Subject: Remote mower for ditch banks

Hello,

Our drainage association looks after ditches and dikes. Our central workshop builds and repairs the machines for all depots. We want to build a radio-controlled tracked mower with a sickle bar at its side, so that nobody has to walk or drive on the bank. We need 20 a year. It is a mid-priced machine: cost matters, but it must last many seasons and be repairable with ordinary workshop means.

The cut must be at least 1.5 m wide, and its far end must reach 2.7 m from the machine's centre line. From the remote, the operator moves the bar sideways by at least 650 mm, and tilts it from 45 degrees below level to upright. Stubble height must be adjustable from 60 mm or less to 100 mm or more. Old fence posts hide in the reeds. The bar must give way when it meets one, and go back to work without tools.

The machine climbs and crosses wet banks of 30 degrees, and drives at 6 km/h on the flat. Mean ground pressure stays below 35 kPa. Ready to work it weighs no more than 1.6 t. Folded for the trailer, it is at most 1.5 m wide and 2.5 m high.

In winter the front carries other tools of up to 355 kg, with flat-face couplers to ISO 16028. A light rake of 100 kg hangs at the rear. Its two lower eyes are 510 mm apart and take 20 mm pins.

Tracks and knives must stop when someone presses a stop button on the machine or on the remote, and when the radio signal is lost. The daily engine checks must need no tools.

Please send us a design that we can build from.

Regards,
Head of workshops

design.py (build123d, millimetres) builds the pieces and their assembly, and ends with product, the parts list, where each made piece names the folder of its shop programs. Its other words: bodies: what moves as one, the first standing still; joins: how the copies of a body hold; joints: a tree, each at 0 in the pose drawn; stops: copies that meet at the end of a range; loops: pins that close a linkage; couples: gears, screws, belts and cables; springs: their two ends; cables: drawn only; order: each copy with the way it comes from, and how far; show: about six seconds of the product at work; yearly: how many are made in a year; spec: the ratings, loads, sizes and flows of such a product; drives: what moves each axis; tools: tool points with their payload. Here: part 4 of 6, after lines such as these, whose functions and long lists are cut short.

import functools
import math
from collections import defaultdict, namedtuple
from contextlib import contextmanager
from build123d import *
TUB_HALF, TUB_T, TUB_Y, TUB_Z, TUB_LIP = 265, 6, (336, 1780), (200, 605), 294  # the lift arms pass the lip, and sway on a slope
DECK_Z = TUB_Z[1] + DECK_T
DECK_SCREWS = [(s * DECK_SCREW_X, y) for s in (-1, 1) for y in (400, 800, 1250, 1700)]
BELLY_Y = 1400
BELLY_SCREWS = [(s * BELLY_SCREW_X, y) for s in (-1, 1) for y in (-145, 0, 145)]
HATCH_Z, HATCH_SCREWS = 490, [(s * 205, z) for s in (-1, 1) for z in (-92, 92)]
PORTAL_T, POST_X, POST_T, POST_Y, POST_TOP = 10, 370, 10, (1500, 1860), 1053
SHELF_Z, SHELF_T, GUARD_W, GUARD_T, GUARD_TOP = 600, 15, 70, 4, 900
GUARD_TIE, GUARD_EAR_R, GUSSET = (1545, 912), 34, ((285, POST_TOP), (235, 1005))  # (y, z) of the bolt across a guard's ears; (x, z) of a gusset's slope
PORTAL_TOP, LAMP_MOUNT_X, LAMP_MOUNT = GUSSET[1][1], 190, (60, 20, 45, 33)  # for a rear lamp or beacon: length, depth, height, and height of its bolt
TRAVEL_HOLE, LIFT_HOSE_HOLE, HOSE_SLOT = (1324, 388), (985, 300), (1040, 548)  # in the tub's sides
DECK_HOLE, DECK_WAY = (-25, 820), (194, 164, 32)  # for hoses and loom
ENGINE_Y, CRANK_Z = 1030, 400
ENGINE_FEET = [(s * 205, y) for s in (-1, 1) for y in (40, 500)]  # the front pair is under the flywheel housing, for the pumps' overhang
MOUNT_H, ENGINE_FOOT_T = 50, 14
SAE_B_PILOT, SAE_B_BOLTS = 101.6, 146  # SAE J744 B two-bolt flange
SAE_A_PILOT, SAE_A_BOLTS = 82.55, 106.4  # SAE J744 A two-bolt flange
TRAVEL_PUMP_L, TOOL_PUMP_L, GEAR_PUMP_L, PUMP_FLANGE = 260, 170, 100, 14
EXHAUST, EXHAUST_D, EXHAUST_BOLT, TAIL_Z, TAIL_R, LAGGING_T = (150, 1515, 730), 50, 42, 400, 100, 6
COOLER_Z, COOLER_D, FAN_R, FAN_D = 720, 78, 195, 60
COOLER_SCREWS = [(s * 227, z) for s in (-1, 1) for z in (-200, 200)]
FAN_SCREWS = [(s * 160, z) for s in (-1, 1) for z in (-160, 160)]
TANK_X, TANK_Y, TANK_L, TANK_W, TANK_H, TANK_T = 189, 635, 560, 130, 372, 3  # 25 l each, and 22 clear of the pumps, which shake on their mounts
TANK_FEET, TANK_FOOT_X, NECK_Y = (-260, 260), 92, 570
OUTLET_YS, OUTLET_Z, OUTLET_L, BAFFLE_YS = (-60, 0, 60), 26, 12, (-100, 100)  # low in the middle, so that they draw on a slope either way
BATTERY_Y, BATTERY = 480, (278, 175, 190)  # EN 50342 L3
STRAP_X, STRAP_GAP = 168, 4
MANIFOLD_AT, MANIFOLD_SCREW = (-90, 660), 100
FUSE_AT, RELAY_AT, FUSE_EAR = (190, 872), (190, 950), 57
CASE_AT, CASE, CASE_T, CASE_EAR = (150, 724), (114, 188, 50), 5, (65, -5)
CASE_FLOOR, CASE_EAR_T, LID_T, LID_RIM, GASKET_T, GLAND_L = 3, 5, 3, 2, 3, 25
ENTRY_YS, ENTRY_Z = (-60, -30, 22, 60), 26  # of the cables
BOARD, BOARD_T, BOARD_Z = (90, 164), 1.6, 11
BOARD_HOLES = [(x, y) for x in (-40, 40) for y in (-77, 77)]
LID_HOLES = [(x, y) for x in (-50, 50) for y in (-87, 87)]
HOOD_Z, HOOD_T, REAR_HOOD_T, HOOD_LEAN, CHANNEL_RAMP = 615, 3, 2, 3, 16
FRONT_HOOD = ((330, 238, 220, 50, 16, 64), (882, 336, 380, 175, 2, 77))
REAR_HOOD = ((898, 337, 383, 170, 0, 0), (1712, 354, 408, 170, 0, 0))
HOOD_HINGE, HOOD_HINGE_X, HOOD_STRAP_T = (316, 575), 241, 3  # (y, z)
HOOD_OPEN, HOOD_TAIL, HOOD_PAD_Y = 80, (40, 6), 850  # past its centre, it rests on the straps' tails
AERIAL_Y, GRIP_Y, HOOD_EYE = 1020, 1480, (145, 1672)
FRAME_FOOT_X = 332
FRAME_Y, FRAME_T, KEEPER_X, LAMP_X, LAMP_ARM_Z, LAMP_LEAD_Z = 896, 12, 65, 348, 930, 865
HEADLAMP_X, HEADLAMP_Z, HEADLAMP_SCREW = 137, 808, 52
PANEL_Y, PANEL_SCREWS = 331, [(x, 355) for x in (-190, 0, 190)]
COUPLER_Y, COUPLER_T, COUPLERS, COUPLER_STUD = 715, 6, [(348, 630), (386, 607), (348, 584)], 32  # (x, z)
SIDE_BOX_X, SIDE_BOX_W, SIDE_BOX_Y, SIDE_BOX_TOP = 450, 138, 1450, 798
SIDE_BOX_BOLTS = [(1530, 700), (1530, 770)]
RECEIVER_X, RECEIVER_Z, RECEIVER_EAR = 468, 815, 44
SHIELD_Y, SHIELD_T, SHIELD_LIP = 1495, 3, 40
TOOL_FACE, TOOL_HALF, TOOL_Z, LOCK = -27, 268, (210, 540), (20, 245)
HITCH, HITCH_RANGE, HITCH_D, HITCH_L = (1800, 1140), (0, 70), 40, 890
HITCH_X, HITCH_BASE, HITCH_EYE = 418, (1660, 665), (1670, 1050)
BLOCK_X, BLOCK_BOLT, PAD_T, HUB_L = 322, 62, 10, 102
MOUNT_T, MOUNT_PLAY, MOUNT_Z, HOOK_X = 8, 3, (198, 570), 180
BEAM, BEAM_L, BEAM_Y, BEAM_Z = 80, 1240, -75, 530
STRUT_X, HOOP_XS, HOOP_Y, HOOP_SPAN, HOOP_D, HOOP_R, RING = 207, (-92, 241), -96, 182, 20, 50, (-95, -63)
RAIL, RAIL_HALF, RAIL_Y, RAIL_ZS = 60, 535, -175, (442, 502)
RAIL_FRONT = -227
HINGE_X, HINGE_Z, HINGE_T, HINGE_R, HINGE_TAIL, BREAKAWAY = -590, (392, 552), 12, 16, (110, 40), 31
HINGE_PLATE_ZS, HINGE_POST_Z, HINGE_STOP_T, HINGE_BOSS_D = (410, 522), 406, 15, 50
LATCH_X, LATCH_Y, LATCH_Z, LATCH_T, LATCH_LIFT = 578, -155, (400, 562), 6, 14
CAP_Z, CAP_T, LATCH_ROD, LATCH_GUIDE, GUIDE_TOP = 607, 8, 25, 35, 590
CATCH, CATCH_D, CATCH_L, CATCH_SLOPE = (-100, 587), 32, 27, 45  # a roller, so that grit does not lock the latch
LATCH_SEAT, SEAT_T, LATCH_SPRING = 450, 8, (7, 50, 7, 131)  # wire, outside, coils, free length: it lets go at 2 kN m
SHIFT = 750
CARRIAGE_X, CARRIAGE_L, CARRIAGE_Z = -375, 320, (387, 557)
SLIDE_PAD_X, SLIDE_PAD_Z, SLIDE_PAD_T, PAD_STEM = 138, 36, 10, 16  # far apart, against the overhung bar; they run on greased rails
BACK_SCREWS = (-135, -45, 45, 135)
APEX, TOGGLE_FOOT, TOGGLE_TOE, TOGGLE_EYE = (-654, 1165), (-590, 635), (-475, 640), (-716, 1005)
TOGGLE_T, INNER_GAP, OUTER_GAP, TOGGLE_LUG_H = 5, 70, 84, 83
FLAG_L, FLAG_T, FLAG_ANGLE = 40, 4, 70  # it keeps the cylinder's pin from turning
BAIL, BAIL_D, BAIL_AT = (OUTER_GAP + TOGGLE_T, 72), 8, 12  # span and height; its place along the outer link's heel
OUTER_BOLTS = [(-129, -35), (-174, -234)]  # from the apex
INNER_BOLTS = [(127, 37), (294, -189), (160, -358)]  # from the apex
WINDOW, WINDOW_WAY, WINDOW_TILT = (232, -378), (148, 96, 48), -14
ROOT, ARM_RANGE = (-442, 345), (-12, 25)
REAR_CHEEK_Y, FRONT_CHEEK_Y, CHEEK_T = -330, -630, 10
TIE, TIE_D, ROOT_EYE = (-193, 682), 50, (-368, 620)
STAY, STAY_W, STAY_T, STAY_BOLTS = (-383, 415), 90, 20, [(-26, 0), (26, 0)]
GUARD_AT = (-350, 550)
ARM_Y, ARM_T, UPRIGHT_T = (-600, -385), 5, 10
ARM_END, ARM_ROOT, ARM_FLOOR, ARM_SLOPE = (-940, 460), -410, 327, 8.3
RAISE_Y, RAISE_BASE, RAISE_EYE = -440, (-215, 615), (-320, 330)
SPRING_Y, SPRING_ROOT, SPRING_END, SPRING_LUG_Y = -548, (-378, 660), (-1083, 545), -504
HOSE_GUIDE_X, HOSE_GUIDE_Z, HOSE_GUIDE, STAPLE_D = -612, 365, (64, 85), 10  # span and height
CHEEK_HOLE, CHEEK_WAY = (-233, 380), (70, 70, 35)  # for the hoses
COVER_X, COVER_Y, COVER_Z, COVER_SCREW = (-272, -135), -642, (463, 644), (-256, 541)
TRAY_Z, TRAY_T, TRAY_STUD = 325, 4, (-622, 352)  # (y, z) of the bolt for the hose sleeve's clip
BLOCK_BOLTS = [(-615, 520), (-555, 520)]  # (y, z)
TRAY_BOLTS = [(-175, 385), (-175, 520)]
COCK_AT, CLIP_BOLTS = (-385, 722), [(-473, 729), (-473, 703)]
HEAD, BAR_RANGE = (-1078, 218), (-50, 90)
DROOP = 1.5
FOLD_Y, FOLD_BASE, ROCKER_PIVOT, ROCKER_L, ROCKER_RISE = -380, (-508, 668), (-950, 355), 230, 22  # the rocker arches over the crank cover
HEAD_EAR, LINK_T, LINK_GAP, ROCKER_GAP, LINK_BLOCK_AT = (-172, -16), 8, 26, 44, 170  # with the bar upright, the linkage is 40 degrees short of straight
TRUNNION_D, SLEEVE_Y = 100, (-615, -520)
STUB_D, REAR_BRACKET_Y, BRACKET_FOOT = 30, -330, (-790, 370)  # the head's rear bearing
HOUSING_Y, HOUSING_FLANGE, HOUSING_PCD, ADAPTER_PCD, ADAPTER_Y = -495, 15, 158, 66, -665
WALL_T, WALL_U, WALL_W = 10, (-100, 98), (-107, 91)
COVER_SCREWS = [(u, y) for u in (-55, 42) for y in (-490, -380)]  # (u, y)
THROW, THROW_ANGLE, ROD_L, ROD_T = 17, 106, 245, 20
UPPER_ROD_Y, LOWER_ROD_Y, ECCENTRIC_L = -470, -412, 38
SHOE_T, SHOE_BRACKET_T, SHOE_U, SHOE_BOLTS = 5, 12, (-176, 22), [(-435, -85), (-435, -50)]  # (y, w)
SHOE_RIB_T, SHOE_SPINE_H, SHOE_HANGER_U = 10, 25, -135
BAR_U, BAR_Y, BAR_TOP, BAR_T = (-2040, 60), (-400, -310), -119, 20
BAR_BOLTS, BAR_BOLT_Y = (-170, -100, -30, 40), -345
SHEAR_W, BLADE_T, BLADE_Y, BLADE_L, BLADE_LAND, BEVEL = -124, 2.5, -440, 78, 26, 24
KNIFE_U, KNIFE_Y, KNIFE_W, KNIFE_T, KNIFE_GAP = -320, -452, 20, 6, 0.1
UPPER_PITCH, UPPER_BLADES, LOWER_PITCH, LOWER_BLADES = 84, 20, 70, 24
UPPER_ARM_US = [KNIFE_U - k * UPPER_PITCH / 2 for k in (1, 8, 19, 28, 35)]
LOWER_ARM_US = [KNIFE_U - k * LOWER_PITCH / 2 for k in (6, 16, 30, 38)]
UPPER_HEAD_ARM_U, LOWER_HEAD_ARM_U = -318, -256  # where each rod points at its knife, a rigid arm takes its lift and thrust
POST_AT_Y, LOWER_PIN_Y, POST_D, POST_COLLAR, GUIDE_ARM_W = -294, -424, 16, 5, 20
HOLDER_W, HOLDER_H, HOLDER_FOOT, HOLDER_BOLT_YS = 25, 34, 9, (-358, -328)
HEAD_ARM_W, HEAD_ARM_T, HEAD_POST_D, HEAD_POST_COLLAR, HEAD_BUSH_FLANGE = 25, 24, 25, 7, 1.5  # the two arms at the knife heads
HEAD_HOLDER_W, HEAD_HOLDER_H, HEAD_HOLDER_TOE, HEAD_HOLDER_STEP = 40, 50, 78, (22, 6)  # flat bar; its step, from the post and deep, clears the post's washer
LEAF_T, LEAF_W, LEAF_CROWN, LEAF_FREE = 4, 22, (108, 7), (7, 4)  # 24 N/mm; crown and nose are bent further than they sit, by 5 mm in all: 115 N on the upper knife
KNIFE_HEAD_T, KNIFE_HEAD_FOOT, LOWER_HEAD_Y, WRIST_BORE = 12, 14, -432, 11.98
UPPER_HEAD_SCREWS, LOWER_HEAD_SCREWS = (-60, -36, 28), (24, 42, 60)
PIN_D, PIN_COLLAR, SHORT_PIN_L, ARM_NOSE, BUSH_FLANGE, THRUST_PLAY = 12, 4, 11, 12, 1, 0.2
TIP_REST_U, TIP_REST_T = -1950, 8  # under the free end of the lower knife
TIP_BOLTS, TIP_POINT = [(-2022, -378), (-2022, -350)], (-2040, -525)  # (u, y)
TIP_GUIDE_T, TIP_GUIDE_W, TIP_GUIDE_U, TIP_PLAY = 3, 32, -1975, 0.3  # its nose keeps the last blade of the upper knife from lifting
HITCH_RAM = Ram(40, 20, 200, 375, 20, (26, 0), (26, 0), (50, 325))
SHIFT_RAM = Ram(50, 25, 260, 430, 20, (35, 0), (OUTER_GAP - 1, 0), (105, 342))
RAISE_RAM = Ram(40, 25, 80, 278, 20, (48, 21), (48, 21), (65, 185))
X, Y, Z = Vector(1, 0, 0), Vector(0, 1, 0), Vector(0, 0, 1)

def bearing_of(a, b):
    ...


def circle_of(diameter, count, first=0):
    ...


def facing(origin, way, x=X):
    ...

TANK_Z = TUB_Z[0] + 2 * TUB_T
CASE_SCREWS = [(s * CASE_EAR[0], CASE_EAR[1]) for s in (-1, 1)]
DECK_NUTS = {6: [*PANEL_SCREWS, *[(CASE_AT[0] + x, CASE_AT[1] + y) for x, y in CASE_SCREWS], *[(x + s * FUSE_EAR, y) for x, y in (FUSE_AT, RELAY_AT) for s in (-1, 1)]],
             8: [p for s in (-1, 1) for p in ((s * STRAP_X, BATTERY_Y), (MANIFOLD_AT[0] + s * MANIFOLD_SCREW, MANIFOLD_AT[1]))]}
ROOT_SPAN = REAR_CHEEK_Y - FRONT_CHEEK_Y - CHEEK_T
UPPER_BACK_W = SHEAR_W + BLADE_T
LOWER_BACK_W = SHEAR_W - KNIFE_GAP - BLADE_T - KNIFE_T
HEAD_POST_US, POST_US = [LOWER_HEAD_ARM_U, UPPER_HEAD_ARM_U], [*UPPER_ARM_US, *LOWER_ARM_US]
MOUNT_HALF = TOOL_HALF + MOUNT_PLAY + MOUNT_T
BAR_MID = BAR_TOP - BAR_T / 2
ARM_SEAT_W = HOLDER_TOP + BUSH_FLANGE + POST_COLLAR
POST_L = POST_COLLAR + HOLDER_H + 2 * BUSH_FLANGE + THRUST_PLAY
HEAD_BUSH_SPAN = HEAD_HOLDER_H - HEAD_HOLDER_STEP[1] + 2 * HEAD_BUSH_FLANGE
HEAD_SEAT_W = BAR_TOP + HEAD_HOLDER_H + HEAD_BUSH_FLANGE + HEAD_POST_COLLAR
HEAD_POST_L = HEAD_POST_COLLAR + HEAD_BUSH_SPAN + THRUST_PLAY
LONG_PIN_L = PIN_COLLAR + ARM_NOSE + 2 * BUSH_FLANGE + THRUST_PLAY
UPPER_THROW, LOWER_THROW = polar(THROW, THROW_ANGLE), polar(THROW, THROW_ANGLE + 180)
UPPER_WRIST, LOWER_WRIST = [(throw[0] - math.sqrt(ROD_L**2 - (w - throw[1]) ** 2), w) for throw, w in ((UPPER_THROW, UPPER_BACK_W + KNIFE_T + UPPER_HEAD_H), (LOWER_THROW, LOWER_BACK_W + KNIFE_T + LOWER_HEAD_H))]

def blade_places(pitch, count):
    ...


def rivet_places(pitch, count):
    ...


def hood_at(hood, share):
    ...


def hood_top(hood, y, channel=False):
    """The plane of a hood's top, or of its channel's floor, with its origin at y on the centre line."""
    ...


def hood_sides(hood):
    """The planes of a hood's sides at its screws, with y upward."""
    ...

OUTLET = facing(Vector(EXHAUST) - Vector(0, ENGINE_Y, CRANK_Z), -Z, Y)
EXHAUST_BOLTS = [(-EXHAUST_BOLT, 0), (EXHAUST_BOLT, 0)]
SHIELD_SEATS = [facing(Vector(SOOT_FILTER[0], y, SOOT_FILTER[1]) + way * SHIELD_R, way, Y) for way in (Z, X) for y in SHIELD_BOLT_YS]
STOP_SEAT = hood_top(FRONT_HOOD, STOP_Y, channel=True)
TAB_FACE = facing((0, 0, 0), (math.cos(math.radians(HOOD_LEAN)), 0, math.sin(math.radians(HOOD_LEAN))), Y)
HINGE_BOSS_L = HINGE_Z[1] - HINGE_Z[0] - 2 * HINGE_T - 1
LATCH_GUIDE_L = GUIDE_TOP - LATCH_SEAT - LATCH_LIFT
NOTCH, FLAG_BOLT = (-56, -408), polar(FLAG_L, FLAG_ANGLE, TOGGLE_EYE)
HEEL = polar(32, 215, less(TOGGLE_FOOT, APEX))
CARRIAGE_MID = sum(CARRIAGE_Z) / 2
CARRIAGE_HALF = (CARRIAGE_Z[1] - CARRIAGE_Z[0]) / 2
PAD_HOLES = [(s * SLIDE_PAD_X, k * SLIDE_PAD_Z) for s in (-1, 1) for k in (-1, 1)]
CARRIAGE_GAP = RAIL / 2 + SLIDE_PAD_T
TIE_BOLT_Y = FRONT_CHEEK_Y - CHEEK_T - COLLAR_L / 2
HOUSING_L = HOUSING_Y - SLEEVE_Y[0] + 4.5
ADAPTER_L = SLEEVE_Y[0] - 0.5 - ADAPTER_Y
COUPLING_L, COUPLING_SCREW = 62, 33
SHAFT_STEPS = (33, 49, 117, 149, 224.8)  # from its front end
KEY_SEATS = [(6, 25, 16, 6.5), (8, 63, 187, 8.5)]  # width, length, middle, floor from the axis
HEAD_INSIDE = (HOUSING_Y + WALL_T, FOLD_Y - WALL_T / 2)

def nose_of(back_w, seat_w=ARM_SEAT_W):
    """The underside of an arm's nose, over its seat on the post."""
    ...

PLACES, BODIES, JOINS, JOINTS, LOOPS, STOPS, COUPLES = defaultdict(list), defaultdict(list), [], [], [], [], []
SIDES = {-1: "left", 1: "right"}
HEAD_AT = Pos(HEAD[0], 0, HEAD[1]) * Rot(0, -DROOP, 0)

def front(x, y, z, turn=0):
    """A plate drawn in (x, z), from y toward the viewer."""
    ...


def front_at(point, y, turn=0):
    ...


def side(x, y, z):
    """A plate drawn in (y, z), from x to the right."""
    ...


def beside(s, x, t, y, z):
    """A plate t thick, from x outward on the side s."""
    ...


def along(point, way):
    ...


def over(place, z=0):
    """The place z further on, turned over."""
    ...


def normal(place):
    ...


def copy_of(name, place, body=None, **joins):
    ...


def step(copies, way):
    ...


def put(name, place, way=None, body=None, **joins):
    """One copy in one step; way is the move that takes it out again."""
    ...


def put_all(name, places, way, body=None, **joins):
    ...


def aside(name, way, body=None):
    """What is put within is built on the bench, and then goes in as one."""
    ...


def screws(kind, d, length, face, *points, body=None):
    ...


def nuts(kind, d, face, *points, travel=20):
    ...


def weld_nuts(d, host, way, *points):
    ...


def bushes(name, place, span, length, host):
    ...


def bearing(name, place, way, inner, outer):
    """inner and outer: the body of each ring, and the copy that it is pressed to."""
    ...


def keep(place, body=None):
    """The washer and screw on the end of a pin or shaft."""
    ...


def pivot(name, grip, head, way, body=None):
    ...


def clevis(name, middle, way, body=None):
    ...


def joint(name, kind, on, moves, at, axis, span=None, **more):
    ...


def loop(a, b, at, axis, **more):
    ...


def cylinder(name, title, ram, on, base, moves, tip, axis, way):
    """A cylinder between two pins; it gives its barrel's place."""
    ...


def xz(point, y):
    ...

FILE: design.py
def fit_power_pack():
    floor = TUB_Z[0] + TUB_T
    for s, name in SIDES.items():
        for title, point in (("Travel", TRAVEL_HOLE), ("Lift", LIFT_HOSE_HOLE), ("Slot", HOSE_SLOT)):
            put(f"{title} edging", beside(s, TUB_HALF - TUB_T, TUB_T, *point), "opened")
        at = Location((s * TANK_X, TANK_Y, TANK_Z), 90 + 90 * s)
        with aside(f"{name} tank", Z * 450):
            shell = put("Fuel tank shell" if s < 0 else "Oil tank shell", at)
            put_all("Tank baffle", [at * front(0, y + TANK_T / 2, 0) for y in BAFFLE_YS], X * s * -160, weld=shell)
            wall = put("Tank side", at, X * s * -160, weld=shell)
            put("Tank neck", Pos(s * TANK_X, NECK_Y, TANK_Z + TANK_H), Z * 20, weld=shell)
            outlets = [at * side(TANK_W / 2, y, OUTLET_Z) for y in OUTLET_YS]
            put_all("Tank outlet", outlets, X * s * -20, weld=wall)
            if s < 0:
                put("Drain plug", outlets[0] * Pos(0, 0, OUTLET_L), X * 20)
            put_all("Tank foot", [Location((s * TANK_FOOT_X, TANK_Y + y, floor), 90 - 90 * s) for y in TANK_FEET], -Z * 20, weld=shell)
        screws("Bolt", 8, 20, Pos(s * TANK_FOOT_X, TANK_Y, TANK_Z), *[(0, y) for y in TANK_FEET])
    with aside("engine", [-Y * 45, Z * 900]):
        engine = put("Engine", Pos(0, ENGINE_Y, CRANK_Z))
        put("Pump coupling", along((0, ENGINE_Y + 15, CRANK_Z), Y), -Y * 90, press=engine)
        y = ENGINE_Y
        for name, length in (("Travel pump", TRAVEL_PUMP_L), ("Tool pump", TOOL_PUMP_L), ("Gear pump", GEAR_PUMP_L)):
            put(name, front(0, y, CRANK_Z), -Y * 50)
            screws("Bolt", 12, 35, front(0, y - PUMP_FLANGE, CRANK_Z), (-SAE_B_BOLTS / 2, 0), (SAE_B_BOLTS / 2, 0))
            y -= length
        outlet = Pos(0, ENGINE_Y, CRANK_Z) * OUTLET.location
        with aside("tail pipe", [-Z * 10, X * 150]):
            pipe = put("Tail pipe", Pos(EXHAUST), -Z * 20, weld=put("Exhaust flange", outlet))
        screws("Bolt", 8, 16, outlet * Pos(0, 0, 6), *EXHAUST_BOLTS)
        put("Lagging", Pos(EXHAUST), "wound", tie=pipe)
        put("Heat shield", Pos(0, ENGINE_Y, CRANK_Z), (X + Z) * 100)
        for seat in SHIELD_SEATS:
            screws("Bolt", 8, 12, Pos(0, ENGINE_Y, CRANK_Z) * seat.offset(1).location)
        put_all("Engine mount", [Pos(x, ENGINE_Y + y, floor) for x, y in ENGINE_FEET], -Z * 20)
        screws("Bolt", 12, 30, Pos(0, ENGINE_Y, floor + MOUNT_H + ENGINE_FOOT_T), *ENGINE_FEET)
    screws("Bolt", 12, 20, over(Pos(0, ENGINE_Y, TUB_Z[0])), *ENGINE_FEET)
    put("Belly plate", Pos(0, BELLY_Y, TUB_Z[0] - TUB_T), -Z * 20)
    screws("Bolt", 8, 20, over(Pos(0, BELLY_Y, TUB_Z[0] - TUB_T)), *BELLY_SCREWS)
    fan = front(0, TUB_Y[1] - COOLER_D, COOLER_Z)
    with aside("cooler", Z * 620):
        put("Cooler", front(0, TUB_Y[1], COOLER_Z))
        step([copy_of("Fan frame", fan), copy_of("Fan rotor", fan, "fan")], -Y * 20)
        screws("Bolt", 6, 16, fan * Pos(0, 0, 4), *FAN_SCREWS)
    joint("fan", "hinge", "carrier", "fan", fan.position, Y)
    grille = front(0, TUB_Y[1] + PORTAL_T + 2, COOLER_Z)
    put("Grille", grille, Y * 20)
    screws("Bolt", 8, 25, over(grille), *COOLER_SCREWS)
    hatch = front(0, TUB_Y[0] - TUB_T, HATCH_Z)
    put("Hatch", hatch, -Y * 20)
    screws("Button screw", 6, 10, hatch * Pos(0, 0, 2), *HATCH_SCREWS)


def hood_place(hood):
    return Pos(0, hood[0][0], HOOD_Z)


def fit_deck():
    with aside("deck", [Z * 28, -Y * 80, Z * 500]):
        deck = put("Deck", Pos(0, 0, TUB_Z[1]))
        for d, points in DECK_NUTS.items():
            put_all(f"Flange weld nut M{d}", [along((*p, TUB_Z[1]), -Z) for p in points], -Z * 15, weld=deck)
        tabs = [hood_place(REAR_HOOD) * Location(p.origin - p.z_dir * REAR_HOOD_T, bearing_of((0, 0), tuple(p.z_dir))) for p in hood_sides(REAR_HOOD)]
        for tab, place in zip(put_all("Hood tab", tabs, Z * 20, weld=deck), tabs):
            back = over(place * TAB_FACE.location, -3)
            weld_nuts(6, tab, normal(back), back.position)
        put_all("Battery stop", [Location((0, BATTERY_Y, DECK_Z), turn) for turn in (0, 180)], Z * 20, weld=deck)
        put_all("Coupler bracket", [front(s * COUPLERS[0][0], COUPLER_Y + COUPLER_T * (s > 0), COUPLERS[0][1]) * Rot(0, 90 - 90 * s, 0) for s in SIDES], -Y * 20, weld=deck)
        put("Deck edging", Pos(*DECK_HOLE, TUB_Z[1]), "opened")
    screws("Bolt", 8, 20, Pos(0, 0, DECK_Z), *DECK_SCREWS)
    for s in SIDES:
        for place in [front(s * x, COUPLER_Y, z) for x, z in COUPLERS]:
            put("Coupler", place, -Y * 35)
            put("Bulkhead nut", over(place, -COUPLER_T), [Y * 60, X * s * 350])
    for s, name, travel in ((-1, "Fuel cap", 20), (1, "Return filter", 340)):
        put(name, Pos(s * TANK_X, NECK_Y, TANK_Z + TANK_H + 35), Z * travel)
    put("Battery", Pos(0, BATTERY_Y, DECK_Z), Z * 80)
    with aside("battery strap", Z * 200):
        put("Strap pad", Pos(0, BATTERY_Y, DECK_Z + BATTERY[2] + STRAP_GAP), -Z * 200, glue=put("Battery strap", Pos(0, BATTERY_Y, DECK_Z)))
    screws("Bolt", 8, 20, Pos(0, BATTERY_Y, DECK_Z + 3), (-STRAP_X, 0), (STRAP_X, 0))
    for name, at in (("Fuse box", FUSE_AT), ("Safety relay", RELAY_AT)):
        put(name, Pos(*at, DECK_Z), Z * 200)
        screws("Bolt", 6, 16, Pos(*at, DECK_Z + 4), (-FUSE_EAR, 0), (FUSE_EAR, 0))
    put("Manifold", Pos(*MANIFOLD_AT, DECK_Z), Z * 200)
    screws("Bolt", 8, 90, Pos(*MANIFOLD_AT, DECK_Z + 70), (-MANIFOLD_SCREW, 0), (MANIFOLD_SCREW, 0))
    case = Pos(*CASE_AT, DECK_Z)
    with aside("controller", Z * 200):
        put("Controller case", case)
        for s in SIDES:
            entries = [case * facing((s * CASE[0] / 2, y, ENTRY_Z), X * s, Z).location for y in ENTRY_YS]
            put_all("Cable gland", entries, X * s * 15)
            put_all("Gland nut", [over(place, -CASE_T) for place in entries], X * s * -10)
        put("Valve board", case * Pos(0, 0, BOARD_Z), Z * 50)
        put_all("Board screw", [case * Pos(*p, BOARD_Z + BOARD_T) for p in BOARD_HOLES], Z * 45)
        put("Lid gasket", case * Pos(0, 0, CASE[2]), Z * 20)
        put("Controller lid", case * Pos(0, 0, CASE[2] + LID_RIM), Z * 20)
        put_all("Lid screw", [case * Pos(*p, CASE[2] + LID_RIM + LID_T) for p in LID_HOLES], Z * 15)
    screws("Bolt", 6, 20, case * Pos(0, 0, CASE_EAR_T), *CASE_SCREWS)


def fit_bodywork():
    with aside("front panel", -Y * 60):
        put("Front panel", Pos(0, PANEL_Y, DECK_Z))
        lamps = [(s * HEADLAMP_X, HEADLAMP_Z) for s in SIDES]
        put_all("Headlamp", [front_at(p, PANEL_Y) for p in lamps], -Y * 20)
        points = [(x + s * HEADLAMP_SCREW, z) for x, z in lamps for s in SIDES]
        screws("Button screw", 4, 12, front(0, PANEL_Y - 4, 0), *points)
        nuts("Lock nut", 4, over(front(0, PANEL_Y + 2, 0)), *points)
    screws("Button screw", 6, 16, Pos(0, 0, DECK_Z + 2), *PANEL_SCREWS)
    with aside("rear hood", Z * 450):
        put("Rear hood", hood_place(REAR_HOOD))
        foot = hood_place(REAR_HOOD) * hood_top(REAR_HOOD, AERIAL_Y).location
        put("Aerial", foot, normal(foot) * 20)
        nuts("Nut", 12, over(foot, -REAR_HOOD_T))
    frame = front(0, FRAME_Y, HOOD_Z)
    put("Hood frame", frame, Z * 450)
    screws("Bolt", 6, 16, over(Pos(0, FRAME_Y - FRAME_T / 2, TUB_Z[1])), (-FRAME_FOOT_X, 0), (FRAME_FOOT_X, 0))
    (y0, *_), (y1, *_) = FRONT_HOOD
    half = hood_at(FRONT_HOOD, (HOOD_PAD_Y - y0) / (y1 - y0))[1] - HOOD_T / 2
    pads = put_all("Hood pad", [Pos(s * half, HOOD_PAD_Y, DECK_Z) for s in SIDES], Z * 20, glue="Deck-1")
    with aside("front hood", Z * 400, "hood"):
        hood = put("Front hood", hood_place(FRONT_HOOD))
        put("Hood rim", front(0, FRONT_HOOD[0][0] - 0.1, HOOD_Z), -Y * 20, glue=hood)
        seat = hood_place(FRONT_HOOD) * STOP_SEAT.location
        up, button = normal(seat), seat * Pos(0, 0, 2)
        put("Stop guard", seat, up * 20)
        step([copy_of("Stop button body", button), copy_of("Stop button head", button)], up * 70)
        put("Stop button nut", seat * Pos(0, 0, 2 - HOOD_T * up.Z), up * -20)
        put("Stop button contacts", button, up * -20)
        edge = hood_place(FRONT_HOOD) * hood_top(FRONT_HOOD, y1 - 8, channel=True).location
        put_all("Keeper pad", [edge * Pos(s * KEEPER_X, 0) for s in SIDES], up * 20, glue=hood)
        straps = [put(f"{name.title()} hood strap", hood_place(FRONT_HOOD), X * s * 20) for s, name in SIDES.items()]
        for plane in hood_sides(FRONT_HOOD):
            seat = hood_place(FRONT_HOOD) * plane.location
            inside = over(seat, -HOOD_T * abs(plane.z_dir.X) - 0.02)
            screws("Button screw", 6, 16, seat * Pos(0, 0, HOOD_STRAP_T))
            put("Large washer M6", inside, normal(inside) * 15)
            nuts("Lock nut", 6, inside * Pos(0, 0, 1.6))
    for s in SIDES:
        screws("Bolt", 10, 25, along((s * (HOOD_HINGE_X - 0.2), *HOOD_HINGE), -X * s))
        nuts("Lock nut", 10, along((s * (HOOD_HINGE_X + HOOD_STRAP_T + 6.3), *HOOD_HINGE), X * s))
    for plane in hood_sides(REAR_HOOD):
        seat = hood_place(REAR_HOOD) * plane.location
        put("Large washer M6", seat, normal(seat) * 5)
        put("Wing screw", seat * Pos(0, 0, 1.6), normal(seat) * 18)  # the hood lifts off without tools, for the engine's daily checks
    top, middle = HOOD_Z + FRONT_HOOD[1][2] + 8, FRAME_Y - FRAME_T / 2
    for s, name in SIDES.items():
        at = Pos(s * KEEPER_X, middle, top)
        keeper = put("Hood keeper", at, Z * 20, f"{name} keeper")
        joint(f"{name} keeper", "hinge", "carrier", f"{name} keeper", at.position, Z, holds_by=[put("Wing screw", at * Pos(0, 0, 5), Z * 20), keeper])
    joint("hood", "hinge", "carrier", "hood", (0, *HOOD_HINGE), X, (0, HOOD_OPEN), after={f"{name} keeper": 180 for name in SIDES.values()}, holds_by="hand")
    STOPS.extend({"joint": "hood", "at": at, "between": pair} for at, pair in ((0, [hood, pads[0]]), (HOOD_OPEN, [straps[0], "Front wall-1"])))
    for s in SIDES:
        put("Work lamp", Pos(s * LAMP_X, middle, LAMP_ARM_Z), X * s * 50)
    screws("Bolt", 6, 25, Pos(0, middle, LAMP_ARM_Z + 14), (-LAMP_X, 0), (LAMP_X, 0))


def fit_hitch():
    for s in SIDES:
        end = along((s * (LAMP_MOUNT_X - LAMP_MOUNT[0] / 2), TUB_Y[1] + LAMP_MOUNT[1] / 2, PORTAL_TOP + LAMP_MOUNT[3]), -X * s)
        screws("Bolt", 8, 75, end)
        nuts("Lock nut", 8, over(end, -LAMP_MOUNT[0]), travel=16)
    blocks = [side(s * BLOCK_X, *HITCH) for s in SIDES]
    put_all("Plummer block base", blocks, Z * 20)
    with aside("rock shaft", Z * 250, "hitch"):
        shaft = put("Rock shaft", side(0, *HITCH))
        hub = put("Lever hub", side(-HUB_L / 2, *HITCH), X * 510, weld=shaft)
        levers = [put("Top lever", beside(s, 25, 10, *HITCH), X * s * 430, weld=hub) for s in SIDES]
        put("Lever web", front(0, HITCH[0] + 4, HITCH[1]), Y * 60, weld=levers)
        for s in SIDES:
            hub = put("Lever hub", beside(s, HITCH_L / 2 - HUB_L, HUB_L, *HITCH), X * s * 110, weld=shaft)
            for x in (-24, 14):
                put("Hitch lever", beside(s, HITCH_X + x, 10, *HITCH), X * s * 60, weld=hub)
    put_all("Plummer block cap", blocks, Z * 40)
    points = [(s * BLOCK_X, k * BLOCK_BOLT) for s in SIDES for k in SIDES]
    screws("Bolt", 12, 120, Pos(0, HITCH[0], HITCH[1] + 13), *points)
    for x, y in points:
        put("Lock nut M12", over(Pos(x, HITCH[0] + y, POST_TOP)), [-Z * 25, Y * 2 * y])
    joint("rear hitch", "hinge", "carrier", "hitch", (0, *HITCH), -X, HITCH_RANGE)
    for s, name in SIDES.items():
        base, tip = (s * HITCH_X, *HITCH_BASE), (s * HITCH_X, *HITCH_EYE)
        barrel = cylinder(f"{name} hitch", "Hitch cylinder", HITCH_RAM, "carrier", base, "hitch", tip, -X, Y * 250)
        clevis("Cylinder pin", base, -X * s)
        clevis("Cylinder pin", tip, -X * s, "hitch")
        put("Holding valve", barrel * Pos(HITCH_RAM.ports[1], 0, HITCH_RAM.bore / 2 + 16), normal(barrel) * 12, f"{name} hitch barrel")
        put("Guard spacer", along((s * (POST_X + POST_T + GUARD_T), *GUARD_TIE), X * s), Vector(0, -40, 80))
        ear = along((s * (POST_X + POST_T + GUARD_W), *GUARD_TIE), X * s)
        screws("Bolt", 12, 80, ear)
    with aside("side box", X * 40):
        box = put("Side box", Pos(SIDE_BOX_X + 3, SIDE_BOX_Y, SIDE_BOX_TOP))
        cheeks = [put("Side box cheek", side(SIDE_BOX_X + x, SIDE_BOX_Y, SIDE_BOX_TOP), way * 20, weld=box) for x, way in ((0, -X), (SIDE_BOX_W - 3, X))]
        put("Shield", Pos(SIDE_BOX_X, SHIELD_Y, SIDE_BOX_TOP), Z * 140, weld=cheeks[1])
    screws("Bolt", 8, 16, side(SIDE_BOX_X + 3, 0, 0), *SIDE_BOX_BOLTS)
    receiver, ears = front(RECEIVER_X, SIDE_BOX_Y, RECEIVER_Z), [(0, s * RECEIVER_EAR) for s in SIDES]
    put("Receiver", receiver, -Y * 20)
    screws("Bolt", 6, 16, receiver * Pos(0, 0, 4), *ears)
    nuts("Lock nut", 6, over(receiver, -3), *ears)


def fit_mount():
    top, hinge = BEAM_Z + BEAM / 2, Vector(HINGE_X, RAIL_Y, 0)
    plate = put("Mount plate", Pos(0, TOOL_FACE, MOUNT_Z[0]))
    for s in SIDES:
        weld_nuts(16, plate, X * s, (s * MOUNT_HALF, *LOCK))
    put_all("Mount hook", [side(s * HOOK_X - 7.5, TOOL_FACE, TOOL_Z[1]) for s in SIDES], Y * 90, weld=plate)
    beam = put("Beam", side(0, BEAM_Y, BEAM_Z), -Y * 20, weld=plate)
    put_all("Strut", [Pos(s * STRUT_X, BEAM_Y + BEAM / 2, BEAM_Z - BEAM / 2) for s in SIDES], -Y * 90, weld=[plate, beam])
    put("Hose guide", Location((*RING, top), 90), Z * 20, weld=[beam, plate])
    put_all("Hoop", [Pos(x, HOOP_Y, top) for x in HOOP_XS], Z * 90, weld=beam)
    put_all("Catch lug", [side(LATCH_X + x, *CATCH) for x in (-24, 14)], Z * 20, weld=beam)
    post = put("Hinge post", Pos((BEAM - BEAM_L) / 2, BEAM_Y, HINGE_POST_Z), -Z * 20, weld=beam)
    put("Beam cap", side(-BEAM_L / 2 - 8, BEAM_Y, BEAM_Z), -X * 20, weld=beam)
    put("Hinge stop", Pos(hinge + Z * (HINGE_POST_Z - HINGE_STOP_T)), -Z * 20, weld=post)
    plates = [put("Hinge plate", Pos(hinge + Z * z), -Y * 110, weld=host) for host, z in zip((post, beam), HINGE_PLATE_ZS)]
    place = Pos(hinge + Z * (HINGE_Z[0] + HINGE_T + 0.5))
    bushes("Bush 25x28x25", place, HINGE_BOSS_L, 25, put("Hinge boss", place, Z * 180, weld=plates))
    with aside("catch roller", Z * 40, "catch roller"):
        put("Bush 20x23x25", side(LATCH_X - 12.5, *CATCH), X * 30, press=put("Catch roller", side(LATCH_X - CATCH_L / 2, *CATCH)))
    clevis("Cylinder pin", (LATCH_X, *CATCH), -X)
    joint("catch roller", "hinge", "lift", "catch roller", (LATCH_X, *CATCH), X)


def fit_carriage():
    gap, back = CARRIAGE_GAP, front(CARRIAGE_X, RAIL_Y + CARRIAGE_GAP + 10, CARRIAGE_MID)
    with aside("carriage", -Y * 150, "carriage"):
        face = front(CARRIAGE_X, RAIL_Y - gap, CARRIAGE_MID)
        plate = put("Carriage front", face)
        flanges = put_all("Carriage flange", [Pos(CARRIAGE_X, RAIL_Y, z) for z in (CARRIAGE_Z[0], CARRIAGE_Z[1] - 15)], Y * 20, weld=plate)
        put_all("Toggle lug", [front_at(TOGGLE_TOE, RAIL_Y + y) for y in (-18, 33)], Z * 20, weld=flanges[1])
        neck = put("Neck", front(CARRIAGE_X, RAIL_FRONT, CARRIAGE_MID), -Y * 20, weld=plate)
        cheek = put("Rear cheek", front_at(ROOT, REAR_CHEEK_Y), -Y * 20, weld=neck)
        put("Stay", front_at(STAY, REAR_CHEEK_Y - CHEEK_T), -Y * 20, weld=cheek)
        tie = put("Tie tube", front_at(TIE, REAR_CHEEK_Y), -Y * 30, weld=cheek)
        put("Cylinder hanger", front_at(TIE, RAISE_Y + 10), -Y * 250, weld=tie)
        put_all("Slide pad", [over(face) * Pos(*p) for p in PAD_HOLES], Y * 100, press=plate)
        for flange, way, z in zip(flanges, (Z, -Z), (CARRIAGE_Z[0] + 15, CARRIAGE_Z[1] - 15)):
            put_all("Slide pad", [along((CARRIAGE_X + s * SLIDE_PAD_X, RAIL_Y, z), way) for s in SIDES], [way * 12, Y * 80], press=flange)
    with aside("carriage back", Y * 30, "carriage"):
        put_all("Slide pad", [back * Pos(*p, 10) for p in PAD_HOLES], -Y * 20, press=put("Carriage back", back))
    screws("Bolt", 8, 25, over(back), *[(x, s * (CARRIAGE_HALF - 7.5)) for x in BACK_SCREWS for s in SIDES], body="carriage")
    joint("side shift", "slide", "rail", "carriage", (CARRIAGE_X, RAIL_Y, CARRIAGE_MID), X, (0, SHIFT))
    STOPS.extend({"joint": "side shift", "at": at, "between": [plate, stop]} for at, stop in ((0, "Hinge fork-1"), (SHIFT, "Rail end-1")))


def fit_rail():
    hinge, latch = Vector(HINGE_X, RAIL_Y, HINGE_Z[0]), Vector(LATCH_X, LATCH_Y, 0)
    with aside("rail", -Y * 200, "rail"):
        fork = put("Hinge fork", Pos(hinge))
        put("Fork side", front(HINGE_X, RAIL_FRONT + 10, HINGE_Z[0]), -Y * 20, weld=fork)
        rails = [put("Rail", side(0, RAIL_Y, z), X * 20, weld=fork) for z in RAIL_ZS]
        end = put("Rail end", side(RAIL_HALF, RAIL_Y, LATCH_Z[0]), X * 20, weld=rails)
        housing = put("Latch housing", Pos(RAIL_HALF + 10, RAIL_FRONT, LATCH_Z[0]), X * 20, weld=end)
        guide = put("Latch guide", Pos(latch + Z * (LATCH_SEAT + LATCH_LIFT)), Z * 130, weld=housing)
        bushes("Bush 25x28x25", PLACES["Latch guide"][0], LATCH_GUIDE_L, 25, guide)
        put_all("Toggle lug", [front_at(TOGGLE_FOOT, RAIL_Y + y) for y in (-25, 40)], Z * 20, weld=fork)
        fit_carriage()
    pivot("Hinge pin", HINGE_Z[1] - HINGE_Z[0], hinge + Z * (HINGE_Z[1] - HINGE_Z[0]), -Z, "rail")
    put("Latch spring", Pos(latch + Z * LATCH_SEAT), -Z * 170, "rail")
    put("Latch rod", Pos(latch + Z * LATCH_SEAT), Z * 150, "latch")
    cap = put("Latch cap", Pos(latch + Z * CAP_Z), Z * 50, "latch")
    seat = put("Spring seat", Pos(latch + Z * (LATCH_SEAT - SEAT_T)), X * 90, "latch")
    screws("Bolt", 16, 200, over(Pos(latch + Z * (LATCH_SEAT - SEAT_T))), body="latch")
    put("Lock nut M16", Pos(latch + Z * (CAP_Z + CAP_T)), Z * 35, "latch")
    joint("breakaway", "hinge", "lift", "rail", hinge, -Z, (0, BREAKAWAY), after={"latch": LATCH_LIFT}, holds_by=[cap, "Catch roller-1"])
    joint("latch", "slide", "rail", "latch", latch + Z * LATCH_Z[1], Z, (0, LATCH_LIFT), holds_by="load")
    STOPS.extend({"joint": name, "at": at, "between": pair} for name, at, pair in (
        ("breakaway", 0, [end, "Beam-1"]), ("breakaway", BREAKAWAY, [fork, "Hinge stop-1"]), ("latch", 0, [cap, "Catch roller-1"]), ("latch", LATCH_LIFT, [seat, guide])))


def fit_toggle():
    def link(name, gap, bolts):
        plates = [put(f"{name} link", front_at(APEX, RAIL_Y + gap / 2 + TOGGLE_T))]
        put_all(f"{name} spacer", [front_at(APEX, RAIL_Y + gap / 2) * Pos(*p) for p in bolts], -Y * 20)
        screws("Bolt", 8, 20, over(front_at(APEX, RAIL_Y + gap / 2 + TOGGLE_T)), *[(-x, z) for x, z in bolts])
        return plates + [put(f"{name} link", front_at(APEX, RAIL_Y - gap / 2), -Y * 20)]

    def flanged(point, plates, half, outward):
        for plate, way in zip(plates, (Y, -Y)):
            put("Flanged bush", along(xz(point, RAIL_Y) + way * half, way * outward), way * -8 * outward, press=plate)

    inner, outer = INNER_GAP / 2, OUTER_GAP / 2
    with aside("inner link", Z * 250, "inner link"):
        plates = link("Inner", INNER_GAP, INNER_BOLTS)
        put("Link strap", front_at(APEX, RAIL_Y - inner - TOGGLE_T), -Y * 20)
        screws("Bolt", 8, 20, front_at(APEX, RAIL_Y - inner - TOGGLE_T), INNER_BOLTS[0])
        screws("Bolt", 8, 25, front_at(APEX, RAIL_Y - inner - TOGGLE_T - 4), *INNER_BOLTS[1:])
        flanged(APEX, plates, inner + TOGGLE_T + 1.5, -1)
        flanged(TOGGLE_TOE, plates, inner - 1.5, 1)
        put("Edge trim", front_at(APEX, RAIL_Y - inner) * Location(WINDOW, 90 + WINDOW_TILT), "opened")
    cylinder("shift", "Shift cylinder", SHIFT_RAM, "carriage", xz(TOGGLE_TOE, RAIL_Y), "outer link", xz(TOGGLE_EYE, RAIL_Y), -Y, [Vector(-60, 0, 60), -X * 350])
    pivot("Short toggle pin", INNER_GAP + 2 * TOGGLE_T, xz(TOGGLE_TOE, RAIL_Y + inner + TOGGLE_T), -Y, "carriage")
    with aside("outer link", -X * 350, "outer link"):
        plates = link("Outer", OUTER_GAP, OUTER_BOLTS)
        heel = front_at(APEX, RAIL_Y) * Location(NOTCH, bearing_of(NOTCH, HEEL)) * facing((BAIL_AT, 0, 0), -Y, Z).location
        put("Hose bail", heel, normal(heel) * 20, weld=plates[1])
        screws("Bolt", 8, 20, front_at(APEX, RAIL_Y - outer - TOGGLE_T), *OUTER_BOLTS)
        flanged(TOGGLE_FOOT, plates, outer - 1.5, 1)
    for point, body in ((TOGGLE_FOOT, "rail"), (APEX, "outer link")):
        pivot("Long toggle pin", OUTER_GAP + 2 * TOGGLE_T, xz(point, RAIL_Y + outer + TOGGLE_T), -Y, body)
    flag = front_at(TOGGLE_EYE, RAIL_Y - outer - TOGGLE_T, FLAG_ANGLE)
    put("Eye pin", along(xz(TOGGLE_EYE, RAIL_Y + outer + TOGGLE_T), -Y), Y * 100, "outer link")
    put("Pin flag", flag, -Y * 10, "outer link")
    screws("Bolt", 10, 20, flag * Pos(0, 0, FLAG_T), body="outer link")
    screws("Bolt", 6, 16, flag * Pos(FLAG_L, 0, FLAG_T), body="outer link")
    put("Lock nut M6", over(flag * Pos(FLAG_L, 0), -TOGGLE_T), Y * 15, "outer link")
    joint("toggle foot", "hinge", "rail", "outer link", xz(TOGGLE_FOOT, RAIL_Y), Y)
    joint("toggle apex", "hinge", "outer link", "inner link", xz(APEX, RAIL_Y), Y)
    loop("inner link", "carriage", xz(TOGGLE_TOE, RAIL_Y), Y)

def fit_arm():
    face = FRONT_CHEEK_Y - CHEEK_T
    valve = Pos(COCK_AT[0], REAR_CHEEK_Y + 15, COCK_AT[1])
    put("Cheek edging", front_at(CHEEK_HOLE, REAR_CHEEK_Y), "opened", "carriage")
    put("Selector valve", valve, Z * 60, "carriage")
    screws("Bolt", 8, 20, front_at(COCK_AT, REAR_CHEEK_Y - CHEEK_T), (-16, 0), (16, 0), body="carriage")
    screws("Bolt", 8, 12, front(0, REAR_CHEEK_Y - CHEEK_T, 0), *CLIP_BOLTS, body="carriage")
    with aside("arm", -Y * 350, "arm"):
        shell = put("Arm shell", Pos(xz(ROOT, ARM_Y[0])))
        floor = put("Arm floor", Pos(-560, ARM_Y[0] + ARM_T, ARM_FLOOR), -Z * 30, weld=shell)
        tail = put("Arm tail", front_at(ROOT, RAISE_Y + 10), Y * 70, weld=shell)
        upright = put("Upright", front_at(ROOT, ARM_Y[1] + UPRIGHT_T), Y * 20, weld=[shell, floor])
        hub, rocker = front_at(ROOT, REAR_CHEEK_Y - CHEEK_T - 0.5), front_at(ROCKER_PIVOT, FOLD_Y + (ROCKER_GAP - 1) / 2)
        boss_copy = put("Arm boss", hub, -Y * 300, weld=[shell, tail, upright])
        rocker_boss = put("Rocker boss", rocker, Y * 40, weld=upright)
        lug_copy = put("Spring lug", front_at(SPRING_END, SPRING_LUG_Y), Vector(-40, 0, 40), weld=shell)
        put("Arm stud", front_at(SPRING_END, SPRING_LUG_Y), -Y * 20, weld=lug_copy)
        put("Hose guide", front(HOSE_GUIDE_X, ARM_Y[0], HOSE_GUIDE_Z, 90), -Y * 20, weld=shell)
        foot = put("Bracket foot", front_at(BRACKET_FOOT, REAR_BRACKET_Y - 10), Y * 20, weld=upright)
        put("Rear bracket", front_at(HEAD, REAR_BRACKET_Y), Y * 20, weld=foot)
        bushes("Bush 25x28x25", hub, ROOT_SPAN - 1, 25, boss_copy)
        bushes("Bush 20x23x20", rocker, ROCKER_GAP - 1, 20, rocker_boss)
    joint("arm", "hinge", "carriage", "arm", xz(ROOT, RAISE_Y), Y, ARM_RANGE)
    base, tip = xz(RAISE_BASE, RAISE_Y), xz(RAISE_EYE, RAISE_Y)
    cylinder("raise", "Arm cylinder", RAISE_RAM, "carriage", base, "arm", tip, Y, Vector(150, 0, -40))
    clevis("Cylinder pin", base, Y, "carriage")
    clevis("Cylinder pin", tip, Y, "arm")
    with aside("front cheek", -Y * 150, "carriage"):
        put("Root stud", along(xz(SPRING_ROOT, face), Y), Y * 20, weld=put("Front cheek", front_at(ROOT, FRONT_CHEEK_Y)))
        put("Eye bolt", front_at(ROOT_EYE, face, 90), -Y * 35)
        nuts("Lock nut", 12, along(xz(ROOT_EYE, FRONT_CHEEK_Y), Y))
    with aside("valve tray", X * 180, "carriage"):
        put("Valve tray", Pos(COVER_X[1] - 2, REAR_CHEEK_Y - CHEEK_T, TRAY_Z))
        put("Valve block", Pos(xz(COVER_SCREW, COVER_Y + 2)), -X * 20)
        screws("Bolt", 8, 16, side(COVER_X[1] - 2, 0, 0), *BLOCK_BOLTS)
        screws("Bolt", 6, 16, side(COVER_X[1] - 2, *TRAY_STUD))
        nuts("Lock nut", 6, over(side(COVER_X[1] - 2, *TRAY_STUD), -TRAY_T))
    for point in TRAY_BOLTS:
        put("Bolt M8x12", front_at(point, REAR_CHEEK_Y - CHEEK_T - TRAY_T), [-Y * 25, -X * 75, Z * 400], "carriage")
    screws("Bolt", 12, 30, front_at(STAY, face), *STAY_BOLTS, body="carriage")
    pivot("Arm pin", ROOT_SPAN + 2 * CHEEK_T, xz(ROOT, REAR_CHEEK_Y), -Y, "carriage")
    put("Valve cover", front_at(COVER_SCREW, COVER_Y), -Y * 140, "carriage")
    screws("Bolt", 8, 16, front_at(COVER_SCREW, COVER_Y), body="carriage")
    put("Tie collar", front_at(TIE, face), -Y * 30, "carriage")
    screws("Bolt", 8, 75, side(TIE[0] + 32, TIE_BOLT_Y, TIE[1]), body="carriage")
    put("Lock nut M8", over(side(TIE[0] - 32, TIE_BOLT_Y, TIE[1])), -X * 15, "carriage")
    put("Hose guard", Pos(xz(GUARD_AT, face)), -Y * 60, "carriage")
    screws("Bolt", 12, 35, front_at(GUARD_AT, face - 5), body="carriage")
    put("Lock nut M12", along(xz(GUARD_AT, FRONT_CHEEK_Y), Y), Y * 25, "carriage")


def head_way(u, y, w):
    return (Rot(0, -DROOP, 0) * Pos(u, y, w)).position


def head_point(u, y, w):
    return (HEAD_AT * Pos(u, y, w)).position


def fit_knife(name, up, pitch, count, head_screws):
    """up: 1 for the upper knife, -1 for the lower one."""
    back_w, shear = (UPPER_BACK_W, SHEAR_W) if up > 0 else (LOWER_BACK_W, SHEAR_W - KNIFE_GAP)
    body, lying = f"{name.lower()} knife", lambda u: HEAD_AT * Pos(u, KNIFE_Y, shear) * Rot(0, 90 - 90 * up, 0)
    with aside(body, head_way(0, 0, -120), body):
        back = put(f"{name} knife back", HEAD_AT * Pos(0, KNIFE_Y, back_w))
        blades = put_all(f"{name} blade", [lying(u) for u in blade_places(pitch, count)], head_way(0, 0, -20 * up))
        step([copy_of("Knife rivet", lying(u), stake=[back, blades[k // 2]]) for k, u in enumerate(rivet_places(pitch, count))], head_way(0, 0, -20 * up))
    screws("Cap screw", 6, 20, HEAD_AT * Pos(0, 0, back_w + KNIFE_T + KNIFE_HEAD_FOOT), *head_screws, body=body)


def fit_guide_arms(name, head_arm_name, rigid, sprung, pin_y, back_w):
    """The first of the rigid arms is the one at the knife's head."""
    knife, axis, seat = f"{name.lower()} knife", head_way(0, 0, 1), HEAD_AT * Pos(0, pin_y, back_w + KNIFE_T)
    put_all("Long knife pin", [seat * Pos(u, 0) for u in rigid], axis * 20, knife)
    if sprung:
        put_all("Short knife pin", [seat * Pos(u, 0) for u in sprung], axis * 20, knife)
        screws("Button screw", 6, 16, seat * Pos(0, 0, SHORT_PIN_L), *[(u, 0) for u in sprung], body=knife)
    for k, u in enumerate(rigid + sprung, 1):
        arm, post, seat_w, post_l = (head_arm_name, "Head guide post", HEAD_SEAT_W, HEAD_POST_L) if k == 1 else (f"{name} guide arm", "Guide post", ARM_SEAT_W, POST_L)
        body, hub = f"{name.lower()} guide {k}", HEAD_AT * Location((u, POST_AT_Y, seat_w), -90)
        nose, below = hub * Pos(POST_AT_Y - pin_y, 0, nose_of(back_w, seat_w) - BUSH_FLANGE), over(hub, -post_l)
        put(post, over(hub), axis * (post_l + 4), body)
        with aside(body, axis * 25, body):
            if u in rigid:
                bushes("Pin bush", nose, ARM_NOSE + 2 * BUSH_FLANGE, 10, put(arm, hub))
            else:
                put("Pin bush", nose, axis * -10, press=put("Guide leaf", hub))
        if k == 1:
            put("Large washer M12", below, Y * 40, body)
            screws("Bolt", 12, 80, below * Pos(0, 0, 3), body=body)
        elif u in rigid:
            put("Large washer M8", below, axis * -10, body)
            screws("Bolt", 8, 55, below * Pos(0, 0, 2), body=body)
        else:
            put("Large washer M8", below, axis * -10, body)
            screws("Bolt", 8, 60, hub * Pos(0, 0, LEAF_T), body=body)
            put("Lock nut M8", below * Pos(0, 0, 2), axis * -20, body)
        joint(body, "hinge", "head", body, hub.position, axis)
        pin = (nose * Pos(0, 0, 4)).position
        joint(knife, "hinge", body, knife, pin, axis) if k == 1 else loop(body, knife, pin, axis)
    put_all("Large washer M6", [seat * Pos(u, 0, LONG_PIN_L) for u in rigid], axis * 10, knife)
    screws("Bolt", 6, 25, seat * Pos(0, 0, LONG_PIN_L + 1.6), *[(u, 0) for u in rigid], body=knife)


def fit_crank():
    key_angle, shaft_y = THROW_ANGLE + 90, HOUSING_Y - SHAFT_STEPS[2] - 16
    turned = lambda y: HEAD_AT * front(0, y, 0, key_angle)
    shaft_place = turned(shaft_y) * Rot(180, 0, 0)
    housing = put("Crank housing", HEAD_AT * front(0, HOUSING_Y, 0))
    bearing("Main bearing", shaft_place * Pos(0, 0, SHAFT_STEPS[0]), Y * 110, ("crank", "Crankshaft-1"), ("head", housing))
    shaft = put("Crankshaft", shaft_place, Y * 150, "crank")
    bearing("Main bearing", shaft_place * Pos(0, 0, SHAFT_STEPS[2]), Y * 120, ("crank", shaft), ("head", housing))
    width, length, middle, floor = KEY_SEATS[1]
    put("Crank key", shaft_place * Pos(floor, 0, middle), Plane(shaft_place).x_dir * 10, "crank")
    for name, throw, wrist, y, head_y, flip in (("upper", UPPER_THROW, UPPER_WRIST, UPPER_ROD_Y, KNIFE_Y, -1), ("lower", LOWER_THROW, LOWER_WRIST, LOWER_ROD_Y, LOWER_HEAD_Y, 1)):
        body, journal = f"{name} rod", HEAD_AT * front_at(throw, y + 9 * flip, key_angle) * Rot(90 - 90 * flip, 0, 0)
        with aside(body, Y * 100, body):
            place = HEAD_AT * front_at(throw, y + ROD_T / 2, bearing_of(throw, wrist))
            conrod = put("Connecting rod", place)
            put("Bush 12x14x20", place * Pos(ROD_L, 0), Y * 22, press=conrod)
            bearing("Big end bearing", journal, Y * 22, ("crank", f"Eccentric-{(3 + flip) // 2}"), (body, conrod))
            put("Eccentric", journal, normal(journal) * 22, "crank")
            with aside(f"{name} knife head", Y * flip * -25, f"{name} knife"):
                head = put(f"{name.title()} knife head", HEAD_AT * front_at(wrist, head_y + KNIFE_HEAD_T / 2))
                put("Wrist pin", HEAD_AT * along(xz(wrist, head_y - flip * KNIFE_HEAD_T / 2), Y * flip), Y * flip * 15, press=head)
        loop(body, "crank", head_point(throw[0], y, throw[1]), Y)
    keep(shaft_place * Pos(0, 0, SHAFT_STEPS[3] + 2 * ECCENTRIC_L), "crank")
    joint("crank", "hinge", "head", "crank", xz(HEAD, HOUSING_Y), Y)
    return shaft_place, housing


def fit_head():
    up = head_way(0, 0, 1)
    with aside("head frame", None, "head"):
        rear = put("Rear head wall", HEAD_AT * front(0, FOLD_Y + WALL_T / 2, 0))
        wall = put("Side head wall", HEAD_AT * side(WALL_U[1] - WALL_T, 0, 0), -Y * 20, weld=rear)
        face = put("Front head wall", HEAD_AT * front(0, HEAD_INSIDE[0], 0), -Y * 20, weld=wall)
        put("Head foot", HEAD_AT * Pos(0, 0, BAR_TOP), up * -20, weld=[rear, wall, face])
        put("Head stub", along(xz(HEAD, FOLD_Y - WALL_T / 2), Y), Y * 20, weld=rear)
        ear = HEAD_AT * front_at(HEAD_EAR, FOLD_Y + (LINK_GAP - 1) / 2)
        put("Bush 20x23x25", ear, Y * 27, press=put("Ear boss", ear, Y * 30, weld=rear))
    with aside("crank", up * 220, "head"):
        shaft_place, housing = fit_crank()
    screws("Bolt", 10, 25, HEAD_AT * front(0, HOUSING_Y - HOUSING_FLANGE, 0), *circle_of(HOUSING_PCD, 4, 45))
    put("Crank cover", HEAD_AT * Pos(0, 0, WALL_W[1]), up * 20)
    screws("Button screw", 6, 12, HEAD_AT * Pos(0, 0, WALL_W[1] + 2), *COVER_SCREWS)
    put("Bar back", HEAD_AT * Pos(0, 0, BAR_TOP - BAR_T), up * -20)
    screws("Bolt", 12, 50, HEAD_AT * Pos(0, BAR_BOLT_Y, WALL_W[0]), *[(u, 0) for u in BAR_BOLTS])
    nuts("Lock nut", 12, over(HEAD_AT * Pos(0, BAR_BOLT_Y, BAR_TOP - BAR_T)), *[(-u, 0) for u in BAR_BOLTS])
    for k, u in enumerate(HEAD_POST_US, 1):
        holder = HEAD_AT * Location((u, POST_AT_Y, BAR_TOP), -90)
        with aside(f"head guide holder {k}", up * 30):
            bushes("Head post bush", holder * Pos(0, 0, HEAD_HOLDER_STEP[1] - HEAD_BUSH_FLANGE), HEAD_BUSH_SPAN, 25, put("Head guide holder", holder))
    screws("Bolt", 8, 65, HEAD_AT * Pos(0, 0, BAR_TOP + HEAD_HOLDER_H), *[(u, y) for u in HEAD_POST_US for y in HOLDER_BOLT_YS])
    for k, u in enumerate(POST_US, 1):
        holder = HEAD_AT * Location((u, POST_AT_Y, BAR_TOP - BAR_T), -90)
        with aside(f"guide holder {k}", up * 30):
            bushes("Post bush", holder * Pos(0, 0, -BUSH_FLANGE), HOLDER_H + 2 * BUSH_FLANGE, 20, put("Guide holder", holder))
    screws("Bolt", 8, 25, HEAD_AT * Pos(0, 0, BAR_TOP + HOLDER_FOOT), *[(u, y) for u in POST_US for y in HOLDER_BOLT_YS])
    fit_knife("Upper", 1, UPPER_PITCH, UPPER_BLADES, [(UPPER_WRIST[0] + u, KNIFE_Y) for u in UPPER_HEAD_SCREWS])
    fit_knife("Lower", -1, LOWER_PITCH, LOWER_BLADES, [(LOWER_WRIST[0] + u, LOWER_HEAD_Y) for u in LOWER_HEAD_SCREWS])
    fit_guide_arms("Lower", "Lower head arm", [LOWER_HEAD_ARM_U, *LOWER_ARM_US], [], LOWER_PIN_Y, LOWER_BACK_W)
    fit_guide_arms("Upper", "Upper guide arm", [UPPER_HEAD_ARM_U], UPPER_ARM_US, KNIFE_Y, UPPER_BACK_W)
    for name, (u, w), y in (("upper", UPPER_WRIST, UPPER_ROD_Y), ("lower", LOWER_WRIST, LOWER_ROD_Y)):  # the pin slides in the small end as the knife swings
        joint(f"{name} wrist", "turn-slide", f"{name} knife", f"{name} rod", head_point(u, y, w), Y)
    with aside("tip rest", up * -20):
        put("Tip pad", HEAD_AT * Pos(TIP_REST_U, LOWER_PIN_Y, BAR_TOP - BAR_T), up * 10, press=put("Tip rest", HEAD_AT * Pos(0, 0, BAR_TOP - BAR_T - TIP_REST_T)))
    put("Tip guide", HEAD_AT, up * 20)
    screws("Bolt", 8, 30, HEAD_AT * Pos(0, 0, BAR_TOP + TIP_GUIDE_T), *TIP_BOLTS)
    with aside("head bracket", -Y * 120, "arm"):
        bracket = put("Head bracket", front_at(HEAD, ARM_Y[0]))
        plate = put("Sleeve plate", front_at(HEAD, ARM_Y[0] + 10), Y * 20, weld=bracket)
        place = front_at(HEAD, SLEEVE_Y[1])
        bushes("Bush 100x105x30", place, SLEEVE_Y[1] - SLEEVE_Y[0], 30, put("Sleeve", place, Y * 110, weld=plate))
    joint("bar", "hinge", "arm", "head", xz(HEAD, ARM_Y[0]), Y, [a + DROOP for a in BAR_RANGE])
    width, length, middle, floor = KEY_SEATS[0]
    put("Coupling key", shaft_place * Pos(floor, 0, middle), [Plane(shaft_place).x_dir * 5, -Y * 40], "crank")
    put("Shaft seal", HEAD_AT * front(0, HOUSING_Y - HOUSING_L + 7.5, 0), -Y * 25, press=housing)
    coupling = shaft_place * Pos(0, 0, SHAFT_STEPS[0] - COUPLING_L)
    put("Coupling", coupling, -Y * 40, "crank")
    grub = coupling * facing((0, 9.99 + 6, COUPLING_SCREW), Y).location
    put("Set screw", grub, normal(grub) * 70, "crank")
    put("Motor adapter", HEAD_AT * front(0, ADAPTER_Y + ADAPTER_L, 0), -Y * 60)
    screws("Cap screw", 6, 40, HEAD_AT * front(0, ADAPTER_Y + 15, 0), *circle_of(ADAPTER_PCD, 4, 45))
    step([copy_of("Knife motor case", HEAD_AT * front(0, ADAPTER_Y, 0)), copy_of("Knife motor shaft", HEAD_AT * front(0, ADAPTER_Y, 0, THROW_ANGLE + 90), "crank")], -Y * 45)
    screws("Cap screw", 10, 30, HEAD_AT * front(0, ADAPTER_Y - 13, 0), (-SAE_A_BOLTS / 2, 0), (SAE_A_BOLTS / 2, 0))
    with aside("shoe", up * -260):
        shoe = put("Shoe", HEAD_AT)
        spine = put("Shoe spine", HEAD_AT * side(SHOE_HANGER_U - SHOE_RIB_T / 2, 0, 0), up * 20, weld=shoe)
        rib, _ = [put(name, HEAD_AT * front(0, y, 0), up * 20, weld=[shoe, spine]) for name, y in (("Shoe rib", SHOE_BOLTS[0][0] + SHOE_RIB_T / 2), ("Shoe hanger", BAR_Y[1] + SHOE_RIB_T))]
        put("Shoe bracket", HEAD_AT * side(WALL_U[1], 0, 0), up * 30, weld=rib)
    screws("Bolt", 10, 30, HEAD_AT * along((SHOE_HANGER_U, BAR_Y[1] + SHOE_RIB_T, BAR_MID), Y))
    screws("Bolt", 10, 25, HEAD_AT * side(WALL_U[1] + SHOE_BRACKET_T, 0, 0), *SHOE_BOLTS)
